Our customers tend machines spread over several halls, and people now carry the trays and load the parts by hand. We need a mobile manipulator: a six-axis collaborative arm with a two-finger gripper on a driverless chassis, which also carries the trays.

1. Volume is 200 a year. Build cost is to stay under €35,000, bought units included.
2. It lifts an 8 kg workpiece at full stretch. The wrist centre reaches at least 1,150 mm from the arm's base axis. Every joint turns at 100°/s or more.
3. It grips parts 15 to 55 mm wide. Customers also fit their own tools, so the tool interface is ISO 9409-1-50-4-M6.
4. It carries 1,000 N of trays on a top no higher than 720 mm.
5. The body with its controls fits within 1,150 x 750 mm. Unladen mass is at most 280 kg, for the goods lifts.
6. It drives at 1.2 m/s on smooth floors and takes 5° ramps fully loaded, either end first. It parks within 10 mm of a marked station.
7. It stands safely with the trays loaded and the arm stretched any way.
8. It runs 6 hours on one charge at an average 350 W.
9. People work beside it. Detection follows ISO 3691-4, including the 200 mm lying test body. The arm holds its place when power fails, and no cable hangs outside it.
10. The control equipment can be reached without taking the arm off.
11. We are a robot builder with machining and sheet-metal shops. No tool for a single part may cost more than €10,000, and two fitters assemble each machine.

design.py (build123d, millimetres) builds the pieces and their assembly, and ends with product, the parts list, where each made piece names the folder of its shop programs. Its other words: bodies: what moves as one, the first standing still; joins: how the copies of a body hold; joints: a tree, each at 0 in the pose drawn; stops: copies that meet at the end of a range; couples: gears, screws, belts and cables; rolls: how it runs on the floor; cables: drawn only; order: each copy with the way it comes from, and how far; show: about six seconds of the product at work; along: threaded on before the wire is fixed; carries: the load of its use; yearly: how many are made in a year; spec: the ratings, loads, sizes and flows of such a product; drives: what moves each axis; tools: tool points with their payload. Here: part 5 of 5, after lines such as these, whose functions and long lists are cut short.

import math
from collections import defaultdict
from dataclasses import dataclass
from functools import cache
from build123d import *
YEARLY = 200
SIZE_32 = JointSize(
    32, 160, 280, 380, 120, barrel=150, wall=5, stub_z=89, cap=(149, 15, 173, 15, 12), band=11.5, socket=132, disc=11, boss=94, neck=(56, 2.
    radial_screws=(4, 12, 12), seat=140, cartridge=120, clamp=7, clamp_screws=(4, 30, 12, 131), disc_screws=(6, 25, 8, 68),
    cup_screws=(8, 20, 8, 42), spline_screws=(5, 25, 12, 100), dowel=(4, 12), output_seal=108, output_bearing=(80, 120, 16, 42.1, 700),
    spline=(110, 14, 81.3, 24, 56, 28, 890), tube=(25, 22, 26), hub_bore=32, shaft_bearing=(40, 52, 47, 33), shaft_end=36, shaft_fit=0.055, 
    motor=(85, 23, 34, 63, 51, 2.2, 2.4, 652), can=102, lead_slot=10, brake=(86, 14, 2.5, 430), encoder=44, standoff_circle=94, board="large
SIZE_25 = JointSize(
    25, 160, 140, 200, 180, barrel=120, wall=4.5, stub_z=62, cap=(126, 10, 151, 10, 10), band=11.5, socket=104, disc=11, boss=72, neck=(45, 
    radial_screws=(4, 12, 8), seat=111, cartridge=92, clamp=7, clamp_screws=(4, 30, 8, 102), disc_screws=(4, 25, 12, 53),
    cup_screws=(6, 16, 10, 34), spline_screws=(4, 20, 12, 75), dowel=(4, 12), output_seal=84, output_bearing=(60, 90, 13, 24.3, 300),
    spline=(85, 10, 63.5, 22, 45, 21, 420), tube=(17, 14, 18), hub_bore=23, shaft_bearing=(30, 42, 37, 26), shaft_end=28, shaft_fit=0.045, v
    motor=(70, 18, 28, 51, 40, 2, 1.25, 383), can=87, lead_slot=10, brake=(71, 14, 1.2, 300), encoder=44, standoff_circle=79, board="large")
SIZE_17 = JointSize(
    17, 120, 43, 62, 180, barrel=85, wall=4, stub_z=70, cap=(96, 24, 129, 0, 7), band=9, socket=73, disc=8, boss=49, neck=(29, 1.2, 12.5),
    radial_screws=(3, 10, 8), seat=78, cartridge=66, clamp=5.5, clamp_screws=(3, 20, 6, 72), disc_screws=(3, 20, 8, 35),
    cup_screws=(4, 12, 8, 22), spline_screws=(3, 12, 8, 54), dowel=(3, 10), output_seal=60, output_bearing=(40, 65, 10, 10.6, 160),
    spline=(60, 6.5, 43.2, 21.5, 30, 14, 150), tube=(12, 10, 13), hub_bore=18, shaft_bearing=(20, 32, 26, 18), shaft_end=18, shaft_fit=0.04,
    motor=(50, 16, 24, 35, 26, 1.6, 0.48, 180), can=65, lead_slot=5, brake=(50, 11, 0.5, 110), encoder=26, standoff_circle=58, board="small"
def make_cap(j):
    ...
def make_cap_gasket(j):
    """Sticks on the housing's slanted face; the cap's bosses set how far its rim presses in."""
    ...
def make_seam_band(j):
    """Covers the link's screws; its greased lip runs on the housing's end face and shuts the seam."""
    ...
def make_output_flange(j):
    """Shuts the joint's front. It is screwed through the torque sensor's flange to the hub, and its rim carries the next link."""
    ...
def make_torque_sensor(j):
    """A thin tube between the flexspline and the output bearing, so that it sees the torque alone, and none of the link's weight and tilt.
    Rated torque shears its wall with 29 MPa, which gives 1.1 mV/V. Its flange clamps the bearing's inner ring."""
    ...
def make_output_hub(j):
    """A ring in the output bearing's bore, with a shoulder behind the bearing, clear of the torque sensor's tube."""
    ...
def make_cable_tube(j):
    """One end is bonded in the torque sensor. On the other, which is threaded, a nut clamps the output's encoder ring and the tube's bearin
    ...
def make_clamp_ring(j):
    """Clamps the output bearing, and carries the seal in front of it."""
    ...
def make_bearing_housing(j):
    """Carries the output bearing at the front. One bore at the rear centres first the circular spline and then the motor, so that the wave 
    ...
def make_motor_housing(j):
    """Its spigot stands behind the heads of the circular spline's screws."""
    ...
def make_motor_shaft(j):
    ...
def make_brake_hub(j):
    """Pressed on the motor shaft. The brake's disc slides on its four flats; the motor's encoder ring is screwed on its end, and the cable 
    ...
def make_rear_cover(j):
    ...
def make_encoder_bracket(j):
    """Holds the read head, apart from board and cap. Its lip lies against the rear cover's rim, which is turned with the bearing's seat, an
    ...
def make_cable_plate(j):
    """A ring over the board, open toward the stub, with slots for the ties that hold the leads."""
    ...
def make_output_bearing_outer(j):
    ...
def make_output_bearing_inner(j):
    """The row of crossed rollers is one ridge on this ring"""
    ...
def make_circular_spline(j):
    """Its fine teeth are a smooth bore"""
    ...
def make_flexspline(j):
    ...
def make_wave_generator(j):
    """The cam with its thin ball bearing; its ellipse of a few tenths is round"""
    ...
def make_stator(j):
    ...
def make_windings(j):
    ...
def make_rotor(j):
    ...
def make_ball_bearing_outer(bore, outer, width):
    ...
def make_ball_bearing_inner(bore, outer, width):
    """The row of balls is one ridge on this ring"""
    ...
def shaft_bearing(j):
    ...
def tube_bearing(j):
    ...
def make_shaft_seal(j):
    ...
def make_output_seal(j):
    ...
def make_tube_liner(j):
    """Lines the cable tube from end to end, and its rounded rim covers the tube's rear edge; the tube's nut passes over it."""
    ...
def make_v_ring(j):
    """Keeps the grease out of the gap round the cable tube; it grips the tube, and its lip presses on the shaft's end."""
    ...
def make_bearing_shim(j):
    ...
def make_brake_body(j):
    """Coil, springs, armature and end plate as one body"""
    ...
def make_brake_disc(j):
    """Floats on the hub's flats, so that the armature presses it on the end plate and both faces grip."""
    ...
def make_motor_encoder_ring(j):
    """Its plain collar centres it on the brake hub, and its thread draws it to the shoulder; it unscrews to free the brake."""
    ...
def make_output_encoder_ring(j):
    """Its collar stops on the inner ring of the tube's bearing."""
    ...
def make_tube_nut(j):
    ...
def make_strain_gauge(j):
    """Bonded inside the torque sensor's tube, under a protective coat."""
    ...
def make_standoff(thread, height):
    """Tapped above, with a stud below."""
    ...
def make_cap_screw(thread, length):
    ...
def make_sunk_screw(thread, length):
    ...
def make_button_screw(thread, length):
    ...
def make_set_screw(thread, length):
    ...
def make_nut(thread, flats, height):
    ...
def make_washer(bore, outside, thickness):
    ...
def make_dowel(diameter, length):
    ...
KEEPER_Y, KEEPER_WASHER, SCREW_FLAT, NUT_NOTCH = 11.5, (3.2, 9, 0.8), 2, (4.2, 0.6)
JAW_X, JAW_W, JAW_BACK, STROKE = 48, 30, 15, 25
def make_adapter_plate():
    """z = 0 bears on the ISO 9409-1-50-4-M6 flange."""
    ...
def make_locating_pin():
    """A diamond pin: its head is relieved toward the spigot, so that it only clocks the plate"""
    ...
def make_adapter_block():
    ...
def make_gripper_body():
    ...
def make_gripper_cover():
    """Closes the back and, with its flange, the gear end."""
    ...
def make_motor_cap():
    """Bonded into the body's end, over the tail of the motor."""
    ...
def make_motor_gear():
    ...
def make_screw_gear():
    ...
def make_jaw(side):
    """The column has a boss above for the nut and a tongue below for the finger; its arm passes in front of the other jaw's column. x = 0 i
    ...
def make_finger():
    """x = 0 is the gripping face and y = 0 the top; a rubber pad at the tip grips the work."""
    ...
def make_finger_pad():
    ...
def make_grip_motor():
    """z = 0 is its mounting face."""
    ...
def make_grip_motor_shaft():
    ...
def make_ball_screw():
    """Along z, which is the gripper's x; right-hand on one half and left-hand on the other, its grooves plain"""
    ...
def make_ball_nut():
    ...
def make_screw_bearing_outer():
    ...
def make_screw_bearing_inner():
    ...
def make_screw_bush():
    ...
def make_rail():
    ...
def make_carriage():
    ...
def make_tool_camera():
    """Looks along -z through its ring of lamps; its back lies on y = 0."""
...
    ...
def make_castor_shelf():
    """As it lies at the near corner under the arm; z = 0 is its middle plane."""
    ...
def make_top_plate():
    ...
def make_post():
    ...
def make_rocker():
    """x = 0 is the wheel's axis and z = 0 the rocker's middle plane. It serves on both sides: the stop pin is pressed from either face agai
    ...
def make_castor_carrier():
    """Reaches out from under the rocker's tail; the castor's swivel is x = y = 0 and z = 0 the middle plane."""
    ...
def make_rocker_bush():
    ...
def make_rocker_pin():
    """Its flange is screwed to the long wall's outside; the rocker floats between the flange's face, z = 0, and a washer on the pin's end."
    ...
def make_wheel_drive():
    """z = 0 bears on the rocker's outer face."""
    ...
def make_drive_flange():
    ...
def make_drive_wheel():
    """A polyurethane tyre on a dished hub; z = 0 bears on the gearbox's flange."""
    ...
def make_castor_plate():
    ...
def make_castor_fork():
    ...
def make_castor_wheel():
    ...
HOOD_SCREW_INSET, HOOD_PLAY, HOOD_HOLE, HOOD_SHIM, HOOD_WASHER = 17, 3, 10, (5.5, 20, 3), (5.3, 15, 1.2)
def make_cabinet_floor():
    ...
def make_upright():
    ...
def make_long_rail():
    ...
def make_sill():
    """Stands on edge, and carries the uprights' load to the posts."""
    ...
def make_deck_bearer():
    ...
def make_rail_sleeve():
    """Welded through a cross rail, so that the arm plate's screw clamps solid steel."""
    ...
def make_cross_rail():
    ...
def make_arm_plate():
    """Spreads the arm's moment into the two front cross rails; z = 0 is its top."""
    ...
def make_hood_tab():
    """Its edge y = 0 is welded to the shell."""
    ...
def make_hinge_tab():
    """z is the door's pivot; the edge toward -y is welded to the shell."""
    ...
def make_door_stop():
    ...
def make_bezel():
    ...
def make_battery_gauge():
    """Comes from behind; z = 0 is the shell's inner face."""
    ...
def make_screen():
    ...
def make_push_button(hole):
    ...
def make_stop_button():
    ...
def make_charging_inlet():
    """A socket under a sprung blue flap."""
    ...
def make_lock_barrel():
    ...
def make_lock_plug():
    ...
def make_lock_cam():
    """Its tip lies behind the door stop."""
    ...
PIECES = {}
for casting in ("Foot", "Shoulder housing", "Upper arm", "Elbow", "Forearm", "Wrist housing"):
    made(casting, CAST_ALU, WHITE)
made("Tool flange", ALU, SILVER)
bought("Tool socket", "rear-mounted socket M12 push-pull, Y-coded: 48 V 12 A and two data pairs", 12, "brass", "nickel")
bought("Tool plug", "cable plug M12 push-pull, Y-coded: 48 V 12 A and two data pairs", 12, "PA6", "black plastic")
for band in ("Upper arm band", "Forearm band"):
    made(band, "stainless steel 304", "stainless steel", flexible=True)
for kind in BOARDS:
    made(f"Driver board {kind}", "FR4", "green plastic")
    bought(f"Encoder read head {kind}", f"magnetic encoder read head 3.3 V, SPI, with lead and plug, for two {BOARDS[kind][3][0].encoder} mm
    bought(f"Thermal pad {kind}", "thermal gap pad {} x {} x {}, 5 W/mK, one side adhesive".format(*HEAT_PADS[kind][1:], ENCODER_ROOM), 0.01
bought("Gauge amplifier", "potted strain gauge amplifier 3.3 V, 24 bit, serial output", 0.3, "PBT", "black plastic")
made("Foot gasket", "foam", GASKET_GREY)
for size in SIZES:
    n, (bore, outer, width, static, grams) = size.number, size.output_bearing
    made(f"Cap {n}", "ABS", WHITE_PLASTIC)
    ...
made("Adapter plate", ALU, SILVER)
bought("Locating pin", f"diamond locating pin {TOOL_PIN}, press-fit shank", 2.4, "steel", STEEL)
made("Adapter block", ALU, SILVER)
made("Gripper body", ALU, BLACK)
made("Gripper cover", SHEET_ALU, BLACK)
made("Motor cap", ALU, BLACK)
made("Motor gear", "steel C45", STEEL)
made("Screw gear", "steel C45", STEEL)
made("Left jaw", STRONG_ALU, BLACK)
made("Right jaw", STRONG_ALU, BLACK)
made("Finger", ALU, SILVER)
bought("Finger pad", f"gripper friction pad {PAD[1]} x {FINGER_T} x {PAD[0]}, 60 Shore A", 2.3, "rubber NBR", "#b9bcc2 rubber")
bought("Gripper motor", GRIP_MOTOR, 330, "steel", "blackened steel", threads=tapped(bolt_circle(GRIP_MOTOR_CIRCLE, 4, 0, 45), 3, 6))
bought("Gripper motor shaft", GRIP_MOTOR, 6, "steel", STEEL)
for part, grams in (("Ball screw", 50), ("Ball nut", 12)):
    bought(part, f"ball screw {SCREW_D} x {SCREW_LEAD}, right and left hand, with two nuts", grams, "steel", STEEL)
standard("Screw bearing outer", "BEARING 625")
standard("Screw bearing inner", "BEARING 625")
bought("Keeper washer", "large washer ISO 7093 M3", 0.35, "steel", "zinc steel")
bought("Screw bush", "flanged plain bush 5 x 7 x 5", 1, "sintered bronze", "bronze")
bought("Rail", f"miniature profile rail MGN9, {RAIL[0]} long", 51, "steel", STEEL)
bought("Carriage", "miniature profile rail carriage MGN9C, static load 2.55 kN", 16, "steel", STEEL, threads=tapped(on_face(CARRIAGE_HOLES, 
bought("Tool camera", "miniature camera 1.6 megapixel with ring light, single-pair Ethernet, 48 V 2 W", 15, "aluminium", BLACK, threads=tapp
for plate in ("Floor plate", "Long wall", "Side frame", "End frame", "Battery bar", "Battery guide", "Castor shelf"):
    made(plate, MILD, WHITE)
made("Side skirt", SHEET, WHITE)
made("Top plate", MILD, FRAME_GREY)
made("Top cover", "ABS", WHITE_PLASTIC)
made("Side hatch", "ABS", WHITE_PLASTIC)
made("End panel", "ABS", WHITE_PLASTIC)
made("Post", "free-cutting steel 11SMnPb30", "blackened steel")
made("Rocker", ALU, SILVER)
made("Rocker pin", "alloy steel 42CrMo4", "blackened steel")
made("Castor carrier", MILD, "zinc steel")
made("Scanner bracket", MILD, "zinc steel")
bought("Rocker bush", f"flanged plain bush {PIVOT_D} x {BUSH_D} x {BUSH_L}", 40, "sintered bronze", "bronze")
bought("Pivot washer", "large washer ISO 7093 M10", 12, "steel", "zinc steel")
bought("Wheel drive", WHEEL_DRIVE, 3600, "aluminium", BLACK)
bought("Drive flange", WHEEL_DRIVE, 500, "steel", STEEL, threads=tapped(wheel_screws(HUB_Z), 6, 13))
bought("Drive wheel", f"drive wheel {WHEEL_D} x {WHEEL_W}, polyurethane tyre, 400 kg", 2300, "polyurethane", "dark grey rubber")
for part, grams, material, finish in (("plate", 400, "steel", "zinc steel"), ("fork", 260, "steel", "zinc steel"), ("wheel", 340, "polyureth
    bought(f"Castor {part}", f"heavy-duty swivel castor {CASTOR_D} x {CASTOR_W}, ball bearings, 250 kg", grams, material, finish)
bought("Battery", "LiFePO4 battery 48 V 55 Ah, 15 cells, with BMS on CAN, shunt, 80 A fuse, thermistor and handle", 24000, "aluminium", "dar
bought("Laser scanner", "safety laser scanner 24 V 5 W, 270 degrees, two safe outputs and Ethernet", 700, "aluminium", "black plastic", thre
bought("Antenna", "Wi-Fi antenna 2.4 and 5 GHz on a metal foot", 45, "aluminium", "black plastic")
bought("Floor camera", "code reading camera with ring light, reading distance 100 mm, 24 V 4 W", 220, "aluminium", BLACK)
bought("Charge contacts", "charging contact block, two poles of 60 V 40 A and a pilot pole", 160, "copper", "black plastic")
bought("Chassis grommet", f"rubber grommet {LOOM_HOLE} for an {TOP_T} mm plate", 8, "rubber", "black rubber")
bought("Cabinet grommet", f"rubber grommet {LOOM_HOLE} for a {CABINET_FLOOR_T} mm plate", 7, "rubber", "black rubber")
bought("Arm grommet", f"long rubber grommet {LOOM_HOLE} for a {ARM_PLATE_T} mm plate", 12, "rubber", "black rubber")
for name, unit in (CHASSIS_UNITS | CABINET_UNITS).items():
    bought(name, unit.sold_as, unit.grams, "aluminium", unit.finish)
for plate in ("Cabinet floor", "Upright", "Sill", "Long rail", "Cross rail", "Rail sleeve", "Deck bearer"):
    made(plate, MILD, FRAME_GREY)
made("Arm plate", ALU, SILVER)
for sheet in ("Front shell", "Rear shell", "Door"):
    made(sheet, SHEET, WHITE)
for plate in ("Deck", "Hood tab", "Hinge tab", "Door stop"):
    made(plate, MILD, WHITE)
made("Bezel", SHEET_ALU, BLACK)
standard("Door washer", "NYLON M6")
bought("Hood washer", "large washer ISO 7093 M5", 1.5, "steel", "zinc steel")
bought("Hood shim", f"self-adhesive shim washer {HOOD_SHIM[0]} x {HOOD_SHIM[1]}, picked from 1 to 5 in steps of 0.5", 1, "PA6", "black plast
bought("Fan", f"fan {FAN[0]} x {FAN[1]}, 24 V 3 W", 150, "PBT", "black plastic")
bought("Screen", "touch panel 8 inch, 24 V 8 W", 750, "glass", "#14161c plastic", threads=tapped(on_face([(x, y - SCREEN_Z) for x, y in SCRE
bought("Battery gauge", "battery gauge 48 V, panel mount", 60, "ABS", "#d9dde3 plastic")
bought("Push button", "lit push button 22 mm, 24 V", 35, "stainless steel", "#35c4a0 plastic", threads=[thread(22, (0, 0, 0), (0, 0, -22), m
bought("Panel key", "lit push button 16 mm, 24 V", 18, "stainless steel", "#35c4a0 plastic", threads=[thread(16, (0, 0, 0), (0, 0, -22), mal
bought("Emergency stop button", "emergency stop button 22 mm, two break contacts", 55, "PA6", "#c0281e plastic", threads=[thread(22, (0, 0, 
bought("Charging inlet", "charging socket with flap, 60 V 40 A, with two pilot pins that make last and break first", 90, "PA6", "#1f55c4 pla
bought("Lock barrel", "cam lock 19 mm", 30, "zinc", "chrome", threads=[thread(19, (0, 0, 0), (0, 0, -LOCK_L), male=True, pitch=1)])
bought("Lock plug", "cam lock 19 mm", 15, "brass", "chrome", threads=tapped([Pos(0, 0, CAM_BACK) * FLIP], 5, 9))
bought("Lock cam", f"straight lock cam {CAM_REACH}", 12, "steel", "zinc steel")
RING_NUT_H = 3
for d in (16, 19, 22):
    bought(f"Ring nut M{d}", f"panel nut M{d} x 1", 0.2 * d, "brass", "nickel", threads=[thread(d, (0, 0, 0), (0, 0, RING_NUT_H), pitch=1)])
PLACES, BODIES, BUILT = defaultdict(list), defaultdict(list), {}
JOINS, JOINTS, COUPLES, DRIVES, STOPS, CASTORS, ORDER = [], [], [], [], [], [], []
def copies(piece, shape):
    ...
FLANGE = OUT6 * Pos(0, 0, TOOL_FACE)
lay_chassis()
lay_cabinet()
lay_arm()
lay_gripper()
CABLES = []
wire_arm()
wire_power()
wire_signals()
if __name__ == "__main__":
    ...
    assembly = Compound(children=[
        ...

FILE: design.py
        *copies("Brake disc 32", make_brake_disc(SIZE_32)),  # Brake disc 32
        *copies("Shaft seal 32", make_shaft_seal(SIZE_32)),  # Shaft seal 32
        *copies("Output seal 32", make_output_seal(SIZE_32)),  # Output seal 32
        *copies("Tube liner 32", make_tube_liner(SIZE_32)),  # Tube liner 32
        *copies("V-ring 32", make_v_ring(SIZE_32)),  # V-ring 32
        *copies("Bearing shim 32", make_bearing_shim(SIZE_32)),  # Bearing shim 32
        *copies("Motor encoder ring 32", make_motor_encoder_ring(SIZE_32)),  # Motor encoder ring 32
        *copies("Output encoder ring 32", make_output_encoder_ring(SIZE_32)),  # Output encoder ring 32
        *copies("Tube nut 32", make_tube_nut(SIZE_32)),  # Tube nut 32
        *copies("Cap 25", make_cap(SIZE_25)),  # Cap 25
        *copies("Cap gasket 25", make_cap_gasket(SIZE_25)),  # Cap gasket 25
        *copies("Seam band 25", make_seam_band(SIZE_25)),  # Seam band 25
        *copies("Output flange 25", make_output_flange(SIZE_25)),  # Output flange 25
        *copies("Torque sensor 25", make_torque_sensor(SIZE_25)),  # Torque sensor 25
        *copies("Strain gauge 25", make_strain_gauge(SIZE_25)),  # Strain gauge 25
        *copies("Output hub 25", make_output_hub(SIZE_25)),  # Output hub 25
        *copies("Cable tube 25", make_cable_tube(SIZE_25)),  # Cable tube 25
        *copies("Clamp ring 25", make_clamp_ring(SIZE_25)),  # Clamp ring 25
        *copies("Bearing housing 25", make_bearing_housing(SIZE_25)),  # Bearing housing 25
        *copies("Motor housing 25", make_motor_housing(SIZE_25)),  # Motor housing 25
        *copies("Motor shaft 25", make_motor_shaft(SIZE_25)),  # Motor shaft 25
        *copies("Brake hub 25", make_brake_hub(SIZE_25)),  # Brake hub 25
        *copies("Rear cover 25", make_rear_cover(SIZE_25)),  # Rear cover 25
        *copies("Encoder bracket 25", make_encoder_bracket(SIZE_25)),  # Encoder bracket 25
        *copies("Cable plate 25", make_cable_plate(SIZE_25)),  # Cable plate 25
        *copies("Output bearing outer 25", make_output_bearing_outer(SIZE_25)),  # Output bearing outer 25
        *copies("Shaft bearing outer 25", make_ball_bearing_outer(*shaft_bearing(SIZE_25))),  # Shaft bearing outer 25
        *copies("Tube bearing outer 25", make_ball_bearing_outer(*tube_bearing(SIZE_25))),  # Tube bearing outer 25
        *copies("Output bearing inner 25", make_output_bearing_inner(SIZE_25)),  # Output bearing inner 25
        *copies("Shaft bearing inner 25", make_ball_bearing_inner(*shaft_bearing(SIZE_25))),  # Shaft bearing inner 25
        *copies("Tube bearing inner 25", make_ball_bearing_inner(*tube_bearing(SIZE_25))),  # Tube bearing inner 25
        *copies("Circular spline 25", make_circular_spline(SIZE_25)),  # Circular spline 25
        *copies("Flexspline 25", make_flexspline(SIZE_25)),  # Flexspline 25
        *copies("Wave generator 25", make_wave_generator(SIZE_25)),  # Wave generator 25
        *copies("Stator 25", make_stator(SIZE_25)),  # Stator 25
        *copies("Windings 25", make_windings(SIZE_25)),  # Windings 25
        *copies("Rotor 25", make_rotor(SIZE_25)),  # Rotor 25
        *copies("Brake body 25", make_brake_body(SIZE_25)),  # Brake body 25
        *copies("Brake disc 25", make_brake_disc(SIZE_25)),  # Brake disc 25
        *copies("Shaft seal 25", make_shaft_seal(SIZE_25)),  # Shaft seal 25
        *copies("Output seal 25", make_output_seal(SIZE_25)),  # Output seal 25
        *copies("Tube liner 25", make_tube_liner(SIZE_25)),  # Tube liner 25
        *copies("V-ring 25", make_v_ring(SIZE_25)),  # V-ring 25
        *copies("Bearing shim 25", make_bearing_shim(SIZE_25)),  # Bearing shim 25
        *copies("Motor encoder ring 25", make_motor_encoder_ring(SIZE_25)),  # Motor encoder ring 25
        *copies("Output encoder ring 25", make_output_encoder_ring(SIZE_25)),  # Output encoder ring 25
        *copies("Tube nut 25", make_tube_nut(SIZE_25)),  # Tube nut 25
        *copies("Cap 17", make_cap(SIZE_17)),  # Cap 17
        *copies("Cap gasket 17", make_cap_gasket(SIZE_17)),  # Cap gasket 17
        *copies("Seam band 17", make_seam_band(SIZE_17)),  # Seam band 17
        *copies("Output flange 17", make_output_flange(SIZE_17)),  # Output flange 17
        *copies("Torque sensor 17", make_torque_sensor(SIZE_17)),  # Torque sensor 17
        *copies("Strain gauge 17", make_strain_gauge(SIZE_17)),  # Strain gauge 17
        *copies("Output hub 17", make_output_hub(SIZE_17)),  # Output hub 17
        *copies("Cable tube 17", make_cable_tube(SIZE_17)),  # Cable tube 17
        *copies("Clamp ring 17", make_clamp_ring(SIZE_17)),  # Clamp ring 17
        *copies("Bearing housing 17", make_bearing_housing(SIZE_17)),  # Bearing housing 17
        *copies("Motor housing 17", make_motor_housing(SIZE_17)),  # Motor housing 17
        *copies("Motor shaft 17", make_motor_shaft(SIZE_17)),  # Motor shaft 17
        *copies("Brake hub 17", make_brake_hub(SIZE_17)),  # Brake hub 17
        *copies("Rear cover 17", make_rear_cover(SIZE_17)),  # Rear cover 17
        *copies("Encoder bracket 17", make_encoder_bracket(SIZE_17)),  # Encoder bracket 17
        *copies("Cable plate 17", make_cable_plate(SIZE_17)),  # Cable plate 17
        *copies("Output bearing outer 17", make_output_bearing_outer(SIZE_17)),  # Output bearing outer 17
        *copies("Shaft bearing outer 17", make_ball_bearing_outer(*shaft_bearing(SIZE_17))),  # Shaft bearing outer 17
        *copies("Tube bearing outer 17", make_ball_bearing_outer(*tube_bearing(SIZE_17))),  # Tube bearing outer 17
        *copies("Output bearing inner 17", make_output_bearing_inner(SIZE_17)),  # Output bearing inner 17
        *copies("Shaft bearing inner 17", make_ball_bearing_inner(*shaft_bearing(SIZE_17))),  # Shaft bearing inner 17
        *copies("Tube bearing inner 17", make_ball_bearing_inner(*tube_bearing(SIZE_17))),  # Tube bearing inner 17
        *copies("Circular spline 17", make_circular_spline(SIZE_17)),  # Circular spline 17
        *copies("Flexspline 17", make_flexspline(SIZE_17)),  # Flexspline 17
        *copies("Wave generator 17", make_wave_generator(SIZE_17)),  # Wave generator 17
        *copies("Stator 17", make_stator(SIZE_17)),  # Stator 17
        *copies("Windings 17", make_windings(SIZE_17)),  # Windings 17
        *copies("Rotor 17", make_rotor(SIZE_17)),  # Rotor 17
        *copies("Brake body 17", make_brake_body(SIZE_17)),  # Brake body 17
        *copies("Brake disc 17", make_brake_disc(SIZE_17)),  # Brake disc 17
        *copies("Shaft seal 17", make_shaft_seal(SIZE_17)),  # Shaft seal 17
        *copies("Output seal 17", make_output_seal(SIZE_17)),  # Output seal 17
        *copies("Tube liner 17", make_tube_liner(SIZE_17)),  # Tube liner 17
        *copies("V-ring 17", make_v_ring(SIZE_17)),  # V-ring 17
        *copies("Bearing shim 17", make_bearing_shim(SIZE_17)),  # Bearing shim 17
        *copies("Motor encoder ring 17", make_motor_encoder_ring(SIZE_17)),  # Motor encoder ring 17
        *copies("Output encoder ring 17", make_output_encoder_ring(SIZE_17)),  # Output encoder ring 17
        *copies("Tube nut 17", make_tube_nut(SIZE_17)),  # Tube nut 17
        *copies("Adapter plate", make_adapter_plate()),  # Adapter plate
        *copies("Locating pin", make_locating_pin()),  # Locating pin
        *copies("Adapter block", make_adapter_block()),  # Adapter block
        *copies("Gripper body", make_gripper_body()),  # Gripper body
        *copies("Gripper cover", make_gripper_cover()),  # Gripper cover
        *copies("Motor cap", make_motor_cap()),  # Motor cap
        *copies("Motor gear", make_motor_gear()),  # Motor gear
        *copies("Screw gear", make_screw_gear()),  # Screw gear
        *copies("Left jaw", make_jaw(-1)),  # Left jaw
        *copies("Right jaw", make_jaw(1)),  # Right jaw
        *copies("Finger", make_finger()),  # Finger
        *copies("Finger pad", make_finger_pad()),  # Finger pad
        *copies("Gripper motor", make_grip_motor()),  # Gripper motor
        *copies("Gripper motor shaft", make_grip_motor_shaft()),  # Gripper motor shaft
        *copies("Ball screw", make_ball_screw()),  # Ball screw
        *copies("Ball nut", make_ball_nut()),  # Ball nut
        *copies("Keeper washer", make_washer(*KEEPER_WASHER)),  # Keeper washer
        *copies("Screw bush", make_screw_bush()),  # Screw bush
        *copies("Rail", make_rail()),  # Rail
        *copies("Carriage", make_carriage()),  # Carriage
        *copies("Tool camera", make_tool_camera()),  # Tool camera
        *copies("Floor plate", make_floor_plate()),  # Floor plate
        *copies("Long wall", make_long_wall()),  # Long wall
        *copies("Side frame", make_side_frame()),  # Side frame
        *copies("End frame", make_end_frame()),  # End frame
        *copies("Battery bar", make_battery_bar()),  # Battery bar
        *copies("Battery guide", make_battery_guide()),  # Battery guide
        *copies("Castor shelf", make_castor_shelf()),  # Castor shelf
        *copies("Side skirt", make_side_skirt()),  # Side skirt
        *copies("Top plate", make_top_plate()),  # Top plate
        *copies("Top cover", make_top_cover()),  # Top cover
        *copies("Side hatch", make_side_hatch()),  # Side hatch
        *copies("End panel", make_end_panel()),  # End panel
        *copies("Post", make_post()),  # Post
        *copies("Rocker", make_rocker()),  # Rocker
        *copies("Rocker pin", make_rocker_pin()),  # Rocker pin
        *copies("Castor carrier", make_castor_carrier()),  # Castor carrier
        *copies("Scanner bracket", make_scanner_bracket()),  # Scanner bracket
        *copies("Rocker bush", make_rocker_bush()),  # Rocker bush
        *copies("Pivot washer", make_washer(*PIVOT_WASHER)),  # Pivot washer
        *copies("Wheel drive", make_wheel_drive()),  # Wheel drive
        *copies("Drive flange", make_drive_flange()),  # Drive flange
        *copies("Drive wheel", make_drive_wheel()),  # Drive wheel
        *copies("Castor plate", make_castor_plate()),  # Castor plate
        *copies("Castor fork", make_castor_fork()),  # Castor fork
        *copies("Castor wheel", make_castor_wheel()),  # Castor wheel
        *copies("Battery", make_battery()),  # Battery
        *copies("Laser scanner", make_scanner()),  # Laser scanner
        *copies("Antenna", make_antenna()),  # Antenna
        *copies("Floor camera", make_floor_camera()),  # Floor camera
        *copies("Charge contacts", make_charge_contacts()),  # Charge contacts
        *copies("Chassis grommet", make_grommet(TOP_T)),  # Chassis grommet
        *copies("Cabinet grommet", make_grommet(CABINET_FLOOR_T)),  # Cabinet grommet
        *copies("Arm grommet", make_grommet(ARM_PLATE_T)),  # Arm grommet
        *copies("Left wheel driver", make_unit(CHASSIS_UNITS["Left wheel driver"])),  # Left wheel driver
        *copies("Right wheel driver", make_unit(CHASSIS_UNITS["Right wheel driver"])),  # Right wheel driver
        *copies("Chassis controller", make_unit(CHASSIS_UNITS["Chassis controller"])),  # Chassis controller
        *copies("Charge relay", make_unit(CHASSIS_UNITS["Charge relay"])),  # Charge relay
        *copies("Arm controller", make_unit(CABINET_UNITS["Arm controller"])),  # Arm controller
        *copies("Computer", make_unit(CABINET_UNITS["Computer"])),  # Computer
        *copies("Network switch", make_unit(CABINET_UNITS["Network switch"])),  # Network switch
        *copies("Converter", make_unit(CABINET_UNITS["Converter"])),  # Converter
        *copies("Safety controller", make_unit(CABINET_UNITS["Safety controller"])),  # Safety controller
        *copies("Inlet relay", make_unit(CABINET_UNITS["Inlet relay"])),  # Inlet relay
        *copies("Contactor", make_unit(CABINET_UNITS["Contactor"])),  # Contactor
        *copies("Main breaker", make_unit(CABINET_UNITS["Main breaker"])),  # Main breaker
        *copies("Fuse block", make_unit(CABINET_UNITS["Fuse block"])),  # Fuse block
        *copies("Braking resistor", make_unit(CABINET_UNITS["Braking resistor"])),  # Braking resistor
        *copies("Cabinet floor", make_cabinet_floor()),  # Cabinet floor
        *copies("Upright", make_upright()),  # Upright
        *copies("Sill", make_sill()),  # Sill
        *copies("Long rail", make_long_rail()),  # Long rail
        *copies("Cross rail", make_cross_rail()),  # Cross rail
        *copies("Rail sleeve", make_rail_sleeve()),  # Rail sleeve
        *copies("Deck bearer", make_deck_bearer()),  # Deck bearer
        *copies("Arm plate", make_arm_plate()),  # Arm plate
        *copies("Front shell", make_front_shell()),  # Front shell
        *copies("Rear shell", make_rear_shell()),  # Rear shell
        *copies("Door", make_door()),  # Door
        *copies("Deck", make_deck()),  # Deck
        *copies("Hood tab", make_hood_tab()),  # Hood tab
        *copies("Hinge tab", make_hinge_tab()),  # Hinge tab
        *copies("Door stop", make_door_stop()),  # Door stop
        *copies("Bezel", make_bezel()),  # Bezel
        *copies("Hood washer", make_washer(*HOOD_WASHER)),  # Hood washer
        *copies("Hood shim", make_washer(*HOOD_SHIM)),  # Hood shim
        *copies("Fan", make_fan()),  # Fan
        *copies("Screen", make_screen()),  # Screen
        *copies("Battery gauge", make_battery_gauge()),  # Battery gauge
        *copies("Push button", make_push_button(22)),  # Push button
        *copies("Panel key", make_push_button(16)),  # Panel key
        *copies("Emergency stop button", make_stop_button()),  # Emergency stop button
        *copies("Charging inlet", make_charging_inlet()),  # Charging inlet
        *copies("Lock barrel", make_lock_barrel()),  # Lock barrel
        *copies("Lock plug", make_lock_plug()),  # Lock plug
        *copies("Lock cam", make_lock_cam()),  # Lock cam
        *copies("Button screw M3x6, thread lock", make_button_screw(3, 6)),  # Button screw M3x6, thread lock
        *copies("Button screw M3x8, thread lock", make_button_screw(3, 8)),  # Button screw M3x8, thread lock
        *copies("Button screw M5x8, thread lock", make_button_screw(5, 8)),  # Button screw M5x8, thread lock
        *copies("Button screw M5x10", make_button_screw(5, 10)),  # Button screw M5x10
        *copies("Button screw M5x16, thread lock", make_button_screw(5, 16)),  # Button screw M5x16, thread lock
        *copies("Cap screw M3x6", make_cap_screw(3, 6)),  # Cap screw M3x6
        *copies("Cap screw M3x6, thread lock", make_cap_screw(3, 6)),  # Cap screw M3x6, thread lock
        *copies("Cap screw M3x8", make_cap_screw(3, 8)),  # Cap screw M3x8
        *copies("Cap screw M3x8, thread lock", make_cap_screw(3, 8)),  # Cap screw M3x8, thread lock
        *copies("Cap screw M3x12, thread lock", make_cap_screw(3, 12)),  # Cap screw M3x12, thread lock
        *copies("Cap screw M3x16, thread lock", make_cap_screw(3, 16)),  # Cap screw M3x16, thread lock
        *copies("Cap screw M3x20, thread lock", make_cap_screw(3, 20)),  # Cap screw M3x20, thread lock
        *copies("Cap screw M3x25, thread lock", make_cap_screw(3, 25)),  # Cap screw M3x25, thread lock
        *copies("Cap screw M4x8, thread lock", make_cap_screw(4, 8)),  # Cap screw M4x8, thread lock
        *copies("Cap screw M4x12, thread lock", make_cap_screw(4, 12)),  # Cap screw M4x12, thread lock
        *copies("Cap screw M4x20, thread lock", make_cap_screw(4, 20)),  # Cap screw M4x20, thread lock
        *copies("Cap screw M4x25, thread lock", make_cap_screw(4, 25)),  # Cap screw M4x25, thread lock
        *copies("Cap screw M4x30", make_cap_screw(4, 30)),  # Cap screw M4x30
        *copies("Cap screw M4x30, thread lock", make_cap_screw(4, 30)),  # Cap screw M4x30, thread lock
        *copies("Cap screw M4x40, thread lock", make_cap_screw(4, 40)),  # Cap screw M4x40, thread lock
        *copies("Cap screw M5x12, thread lock", make_cap_screw(5, 12)),  # Cap screw M5x12, thread lock
        *copies("Cap screw M5x20, thread lock", make_cap_screw(5, 20)),  # Cap screw M5x20, thread lock
        *copies("Cap screw M5x25, thread lock", make_cap_screw(5, 25)),  # Cap screw M5x25, thread lock
        *copies("Cap screw M6x16, thread lock", make_cap_screw(6, 16)),  # Cap screw M6x16, thread lock
        *copies("Cap screw M6x20, thread lock", make_cap_screw(6, 20)),  # Cap screw M6x20, thread lock
        *copies("Cap screw M6x25, thread lock", make_cap_screw(6, 25)),  # Cap screw M6x25, thread lock
        *copies("Cap screw M8x12, thread lock", make_cap_screw(8, 12)),  # Cap screw M8x12, thread lock
        *copies("Cap screw M8x20, thread lock", make_cap_screw(8, 20)),  # Cap screw M8x20, thread lock
        *copies("Cap screw M8x25, thread lock", make_cap_screw(8, 25)),  # Cap screw M8x25, thread lock
        *copies("Cap screw M8x40, thread lock", make_cap_screw(8, 40)),  # Cap screw M8x40, thread lock
        *copies("Cap screw M10x20, thread lock", make_cap_screw(10, 20)),  # Cap screw M10x20, thread lock
        *copies("Cap screw M10x25, thread lock", make_cap_screw(10, 25)),  # Cap screw M10x25, thread lock
        *copies("Countersunk screw M3x10, thread lock", make_sunk_screw(3, 10)),  # Countersunk screw M3x10, thread lock
        *copies("Countersunk screw M4x8", make_sunk_screw(4, 8)),  # Countersunk screw M4x8
        *copies("Countersunk screw M4x10", make_sunk_screw(4, 10)),  # Countersunk screw M4x10
        *copies("Countersunk screw M4x10, thread lock", make_sunk_screw(4, 10)),  # Countersunk screw M4x10, thread lock
        *copies("Countersunk screw M4x12, thread lock", make_sunk_screw(4, 12)),  # Countersunk screw M4x12, thread lock
        *copies("Countersunk screw M5x20, thread lock", make_sunk_screw(5, 20)),  # Countersunk screw M5x20, thread lock
        *copies("Countersunk screw M10x25, thread lock", make_sunk_screw(10, 25)),  # Countersunk screw M10x25, thread lock
        *copies("Door washer", make_washer(6.4, 12, 1.6)),  # Door washer
        *copies("Dowel 3x10", make_dowel(3, 10)),  # Dowel 3x10
        *copies("Dowel 4x12", make_dowel(4, 12)),  # Dowel 4x12
        *copies("Dowel 4x16", make_dowel(4, 16)),  # Dowel 4x16
        *copies("Dowel 6x12", make_dowel(6, 12)),  # Dowel 6x12
        *copies("Dowel 8x20", make_dowel(8, 20)),  # Dowel 8x20
        *copies("Dowel 12x35", make_dowel(12, 35)),  # Dowel 12x35
        *copies("Ring nut M16", make_nut(16, 19, RING_NUT_H)),  # Ring nut M16
        *copies("Ring nut M19", make_nut(19, 22, RING_NUT_H)),  # Ring nut M19
        *copies("Ring nut M22", make_nut(22, 25, RING_NUT_H)),  # Ring nut M22
        *copies("Screw bearing inner", make_screw_bearing_inner()),  # Screw bearing inner
        *copies("Screw bearing outer", make_screw_bearing_outer()),  # Screw bearing outer
        *copies("Set screw M4x8, thread lock", make_set_screw(4, 8)),  # Set screw M4x8, thread lock
        *copies("Standoff M3x8", make_standoff(3, 8)),  # Standoff M3x8
        *copies("Standoff M3x17", make_standoff(3, 17)),  # Standoff M3x17
        *copies("Standoff M3x20", make_standoff(3, 20)),  # Standoff M3x20
        *copies("Standoff M4x70", make_standoff(4, 70)),  # Standoff M4x70
    ])

product = {
    "name": "Mobile manipulator: six-axis collaborative robot arm with gripper on a driverless chassis",
    "yearly": YEARLY,
    "pieces": PIECES,
    "bodies": dict(BODIES),
    "joins": JOINS,
    "joints": JOINTS,
    "stops": STOPS,
    "couples": COUPLES,
    "drives": DRIVES,
    "tools": [{"on": "Tool flange-1", "at": list(FLANGE.position), "payload_kg": 8}],  # 10 kg with the gripper
    "carries": [{"on": ["Deck-1"], "newtons": 1000}],
    "rolls": {"along": [1, 0, 0], "wheels": [["right wheel", "Drive wheel-1"], ["left wheel", "Drive wheel-2"], *CASTORS]},
    # Supply rails; there is no mains on board, and every lead ends in a keyed plug
    #   48 V (15 cells, 54.8 V at the end of a charge), 63 A, 10 mm2: battery, main breaker, then the twin contactor and, through a 10 A fuse, the converter.
    #   Charging, 30 A, 6 mm2: from the inlet through the inlet relay, or from the dock's contacts through the charge relay, each by its own 40 A fuse to the main breaker.
    #   Both are dead until the safety controller closes their relay: the first while the plug bridges the inlet's pilot pins, the second while the dock
    #   answers on the pilot pole and the chassis controller reports it docked. Either pilot holds the wheel drivers' torque off; a stop button opens both relays.
    #   The battery's BMS and shunt report charge, current and temperature by CAN to the chassis controller, which ends the charge.
    #   48 V switched, 60 A: from the contactor through a 40 A fuse and 6 mm2 to the two wheel drivers (20 A peak each), and through a 20 A fuse
    #   and 2.5 mm2 to the arm controller with its braking resistor.
    #   48 V arm bus, 20 A, 2 mm2: from the arm controller, which holds all joints together to 960 W and the bus under 57 V, through base and shoulder to the elbow.
    #   48 V wrist bus, 10 A, 1 mm2: from the fuse on the elbow's board through the three wrists to the tool socket, for gripper and camera.
    #   24 V, 15 A, in six branches of 5 A: from the converter to arm controller, chassis controller (with the floor camera), computer (with the screen),
    #   switch, fan and safety controller (with the scanners and the wheel drivers' control side). No stop cuts this rail.
    #   24 V release line, 1 A: from the safety controller past the arm controller, as a pair of the bus lead, to all six boards. It is live only while the arm's release
    #   button is held. On each board a diode joins it to the converters and the brake, and a second diode keeps it from the bridge.
    # Each joint's board drives its motor and its brake (24 V by pulse width), reads its two encoder rings by the read head's lead, and its torque by the sensor lead,
    # as a number from the amplifier beside the gauges. A phase carries 15 A at rated and 20 A at peak torque in base and shoulder, 11 and 16 in the elbow, 3.3 and 5 in a wrist.
    # The gripper's motor has its own driver, on CAN; the tool camera's Ethernet pair runs beside CAN to the arm controller, and on to the computer.
    # Each wheel driver reaches its motor, encoder and brake by one hybrid lead. Four of the upper buttons go to the arm controller, and the fifth, the arm's release, to the
    # safety controller; the three low keys are on and off (converter), reset and wheel release (safety controller). Two antennas behind the plastic side hatches serve the wireless bridge.
    # Stops: both stop buttons, each scanner's two safe outputs, and each wheel driver's torque-off input and speed signal have their own leads to the safety controller.
    #   A scanner makes wheels and arm ramp to a watched standstill under power, with the brakes open; if they don't, the contactor drops.
    #   A stop button makes the same ramp and then drops the contactor, so that the brakes close at rest. Only the reset key closes it again.
    #   The arm stop's lead also carries the arm controller's two-channel signal that the arm is folded. Without it the wheels make the same ramp,
    #   and then stay without torque, with their brakes closed.
    #   With the contactor open, holding the wheel release feeds the wheels' brakes from 24 V. Holding the arm's release opens the brake of the one joint that is chosen on the
    #   screen; its board shorts the motor through the three low transistors, so that the arm sinks at no more than 3 degrees a second, and can be pushed aside.
    "cables": CABLES,
    "order": ORDER,
    "show": [
        {"move": {"roll": 300}, "seconds": 1.2},
        {"move": {"base": -70, "shoulder": 35, "elbow": -15, "wrist 1": 20, "wrist 3": 90}, "seconds": 1.5},
        {"move": {"grip": STROKE}, "seconds": 0.75},
        {"move": {"base": 0, "shoulder": 5, "elbow": 12, "wrist 1": 17, "wrist 2": 30, "wrist 3": 0}, "seconds": 1.5},
        {"move": {"wrist 2": 0, "grip": 0}, "seconds": 0.75},
        {"move": {"shoulder": 0, "elbow": 0, "wrist 1": 0}, "seconds": 1},
    ],
    "spec": {"grams": 238000, "volts": 48, "watts": 350, "run_hours": 6, "mates": [["Tool flange-1", "PCD 50"]]},
}
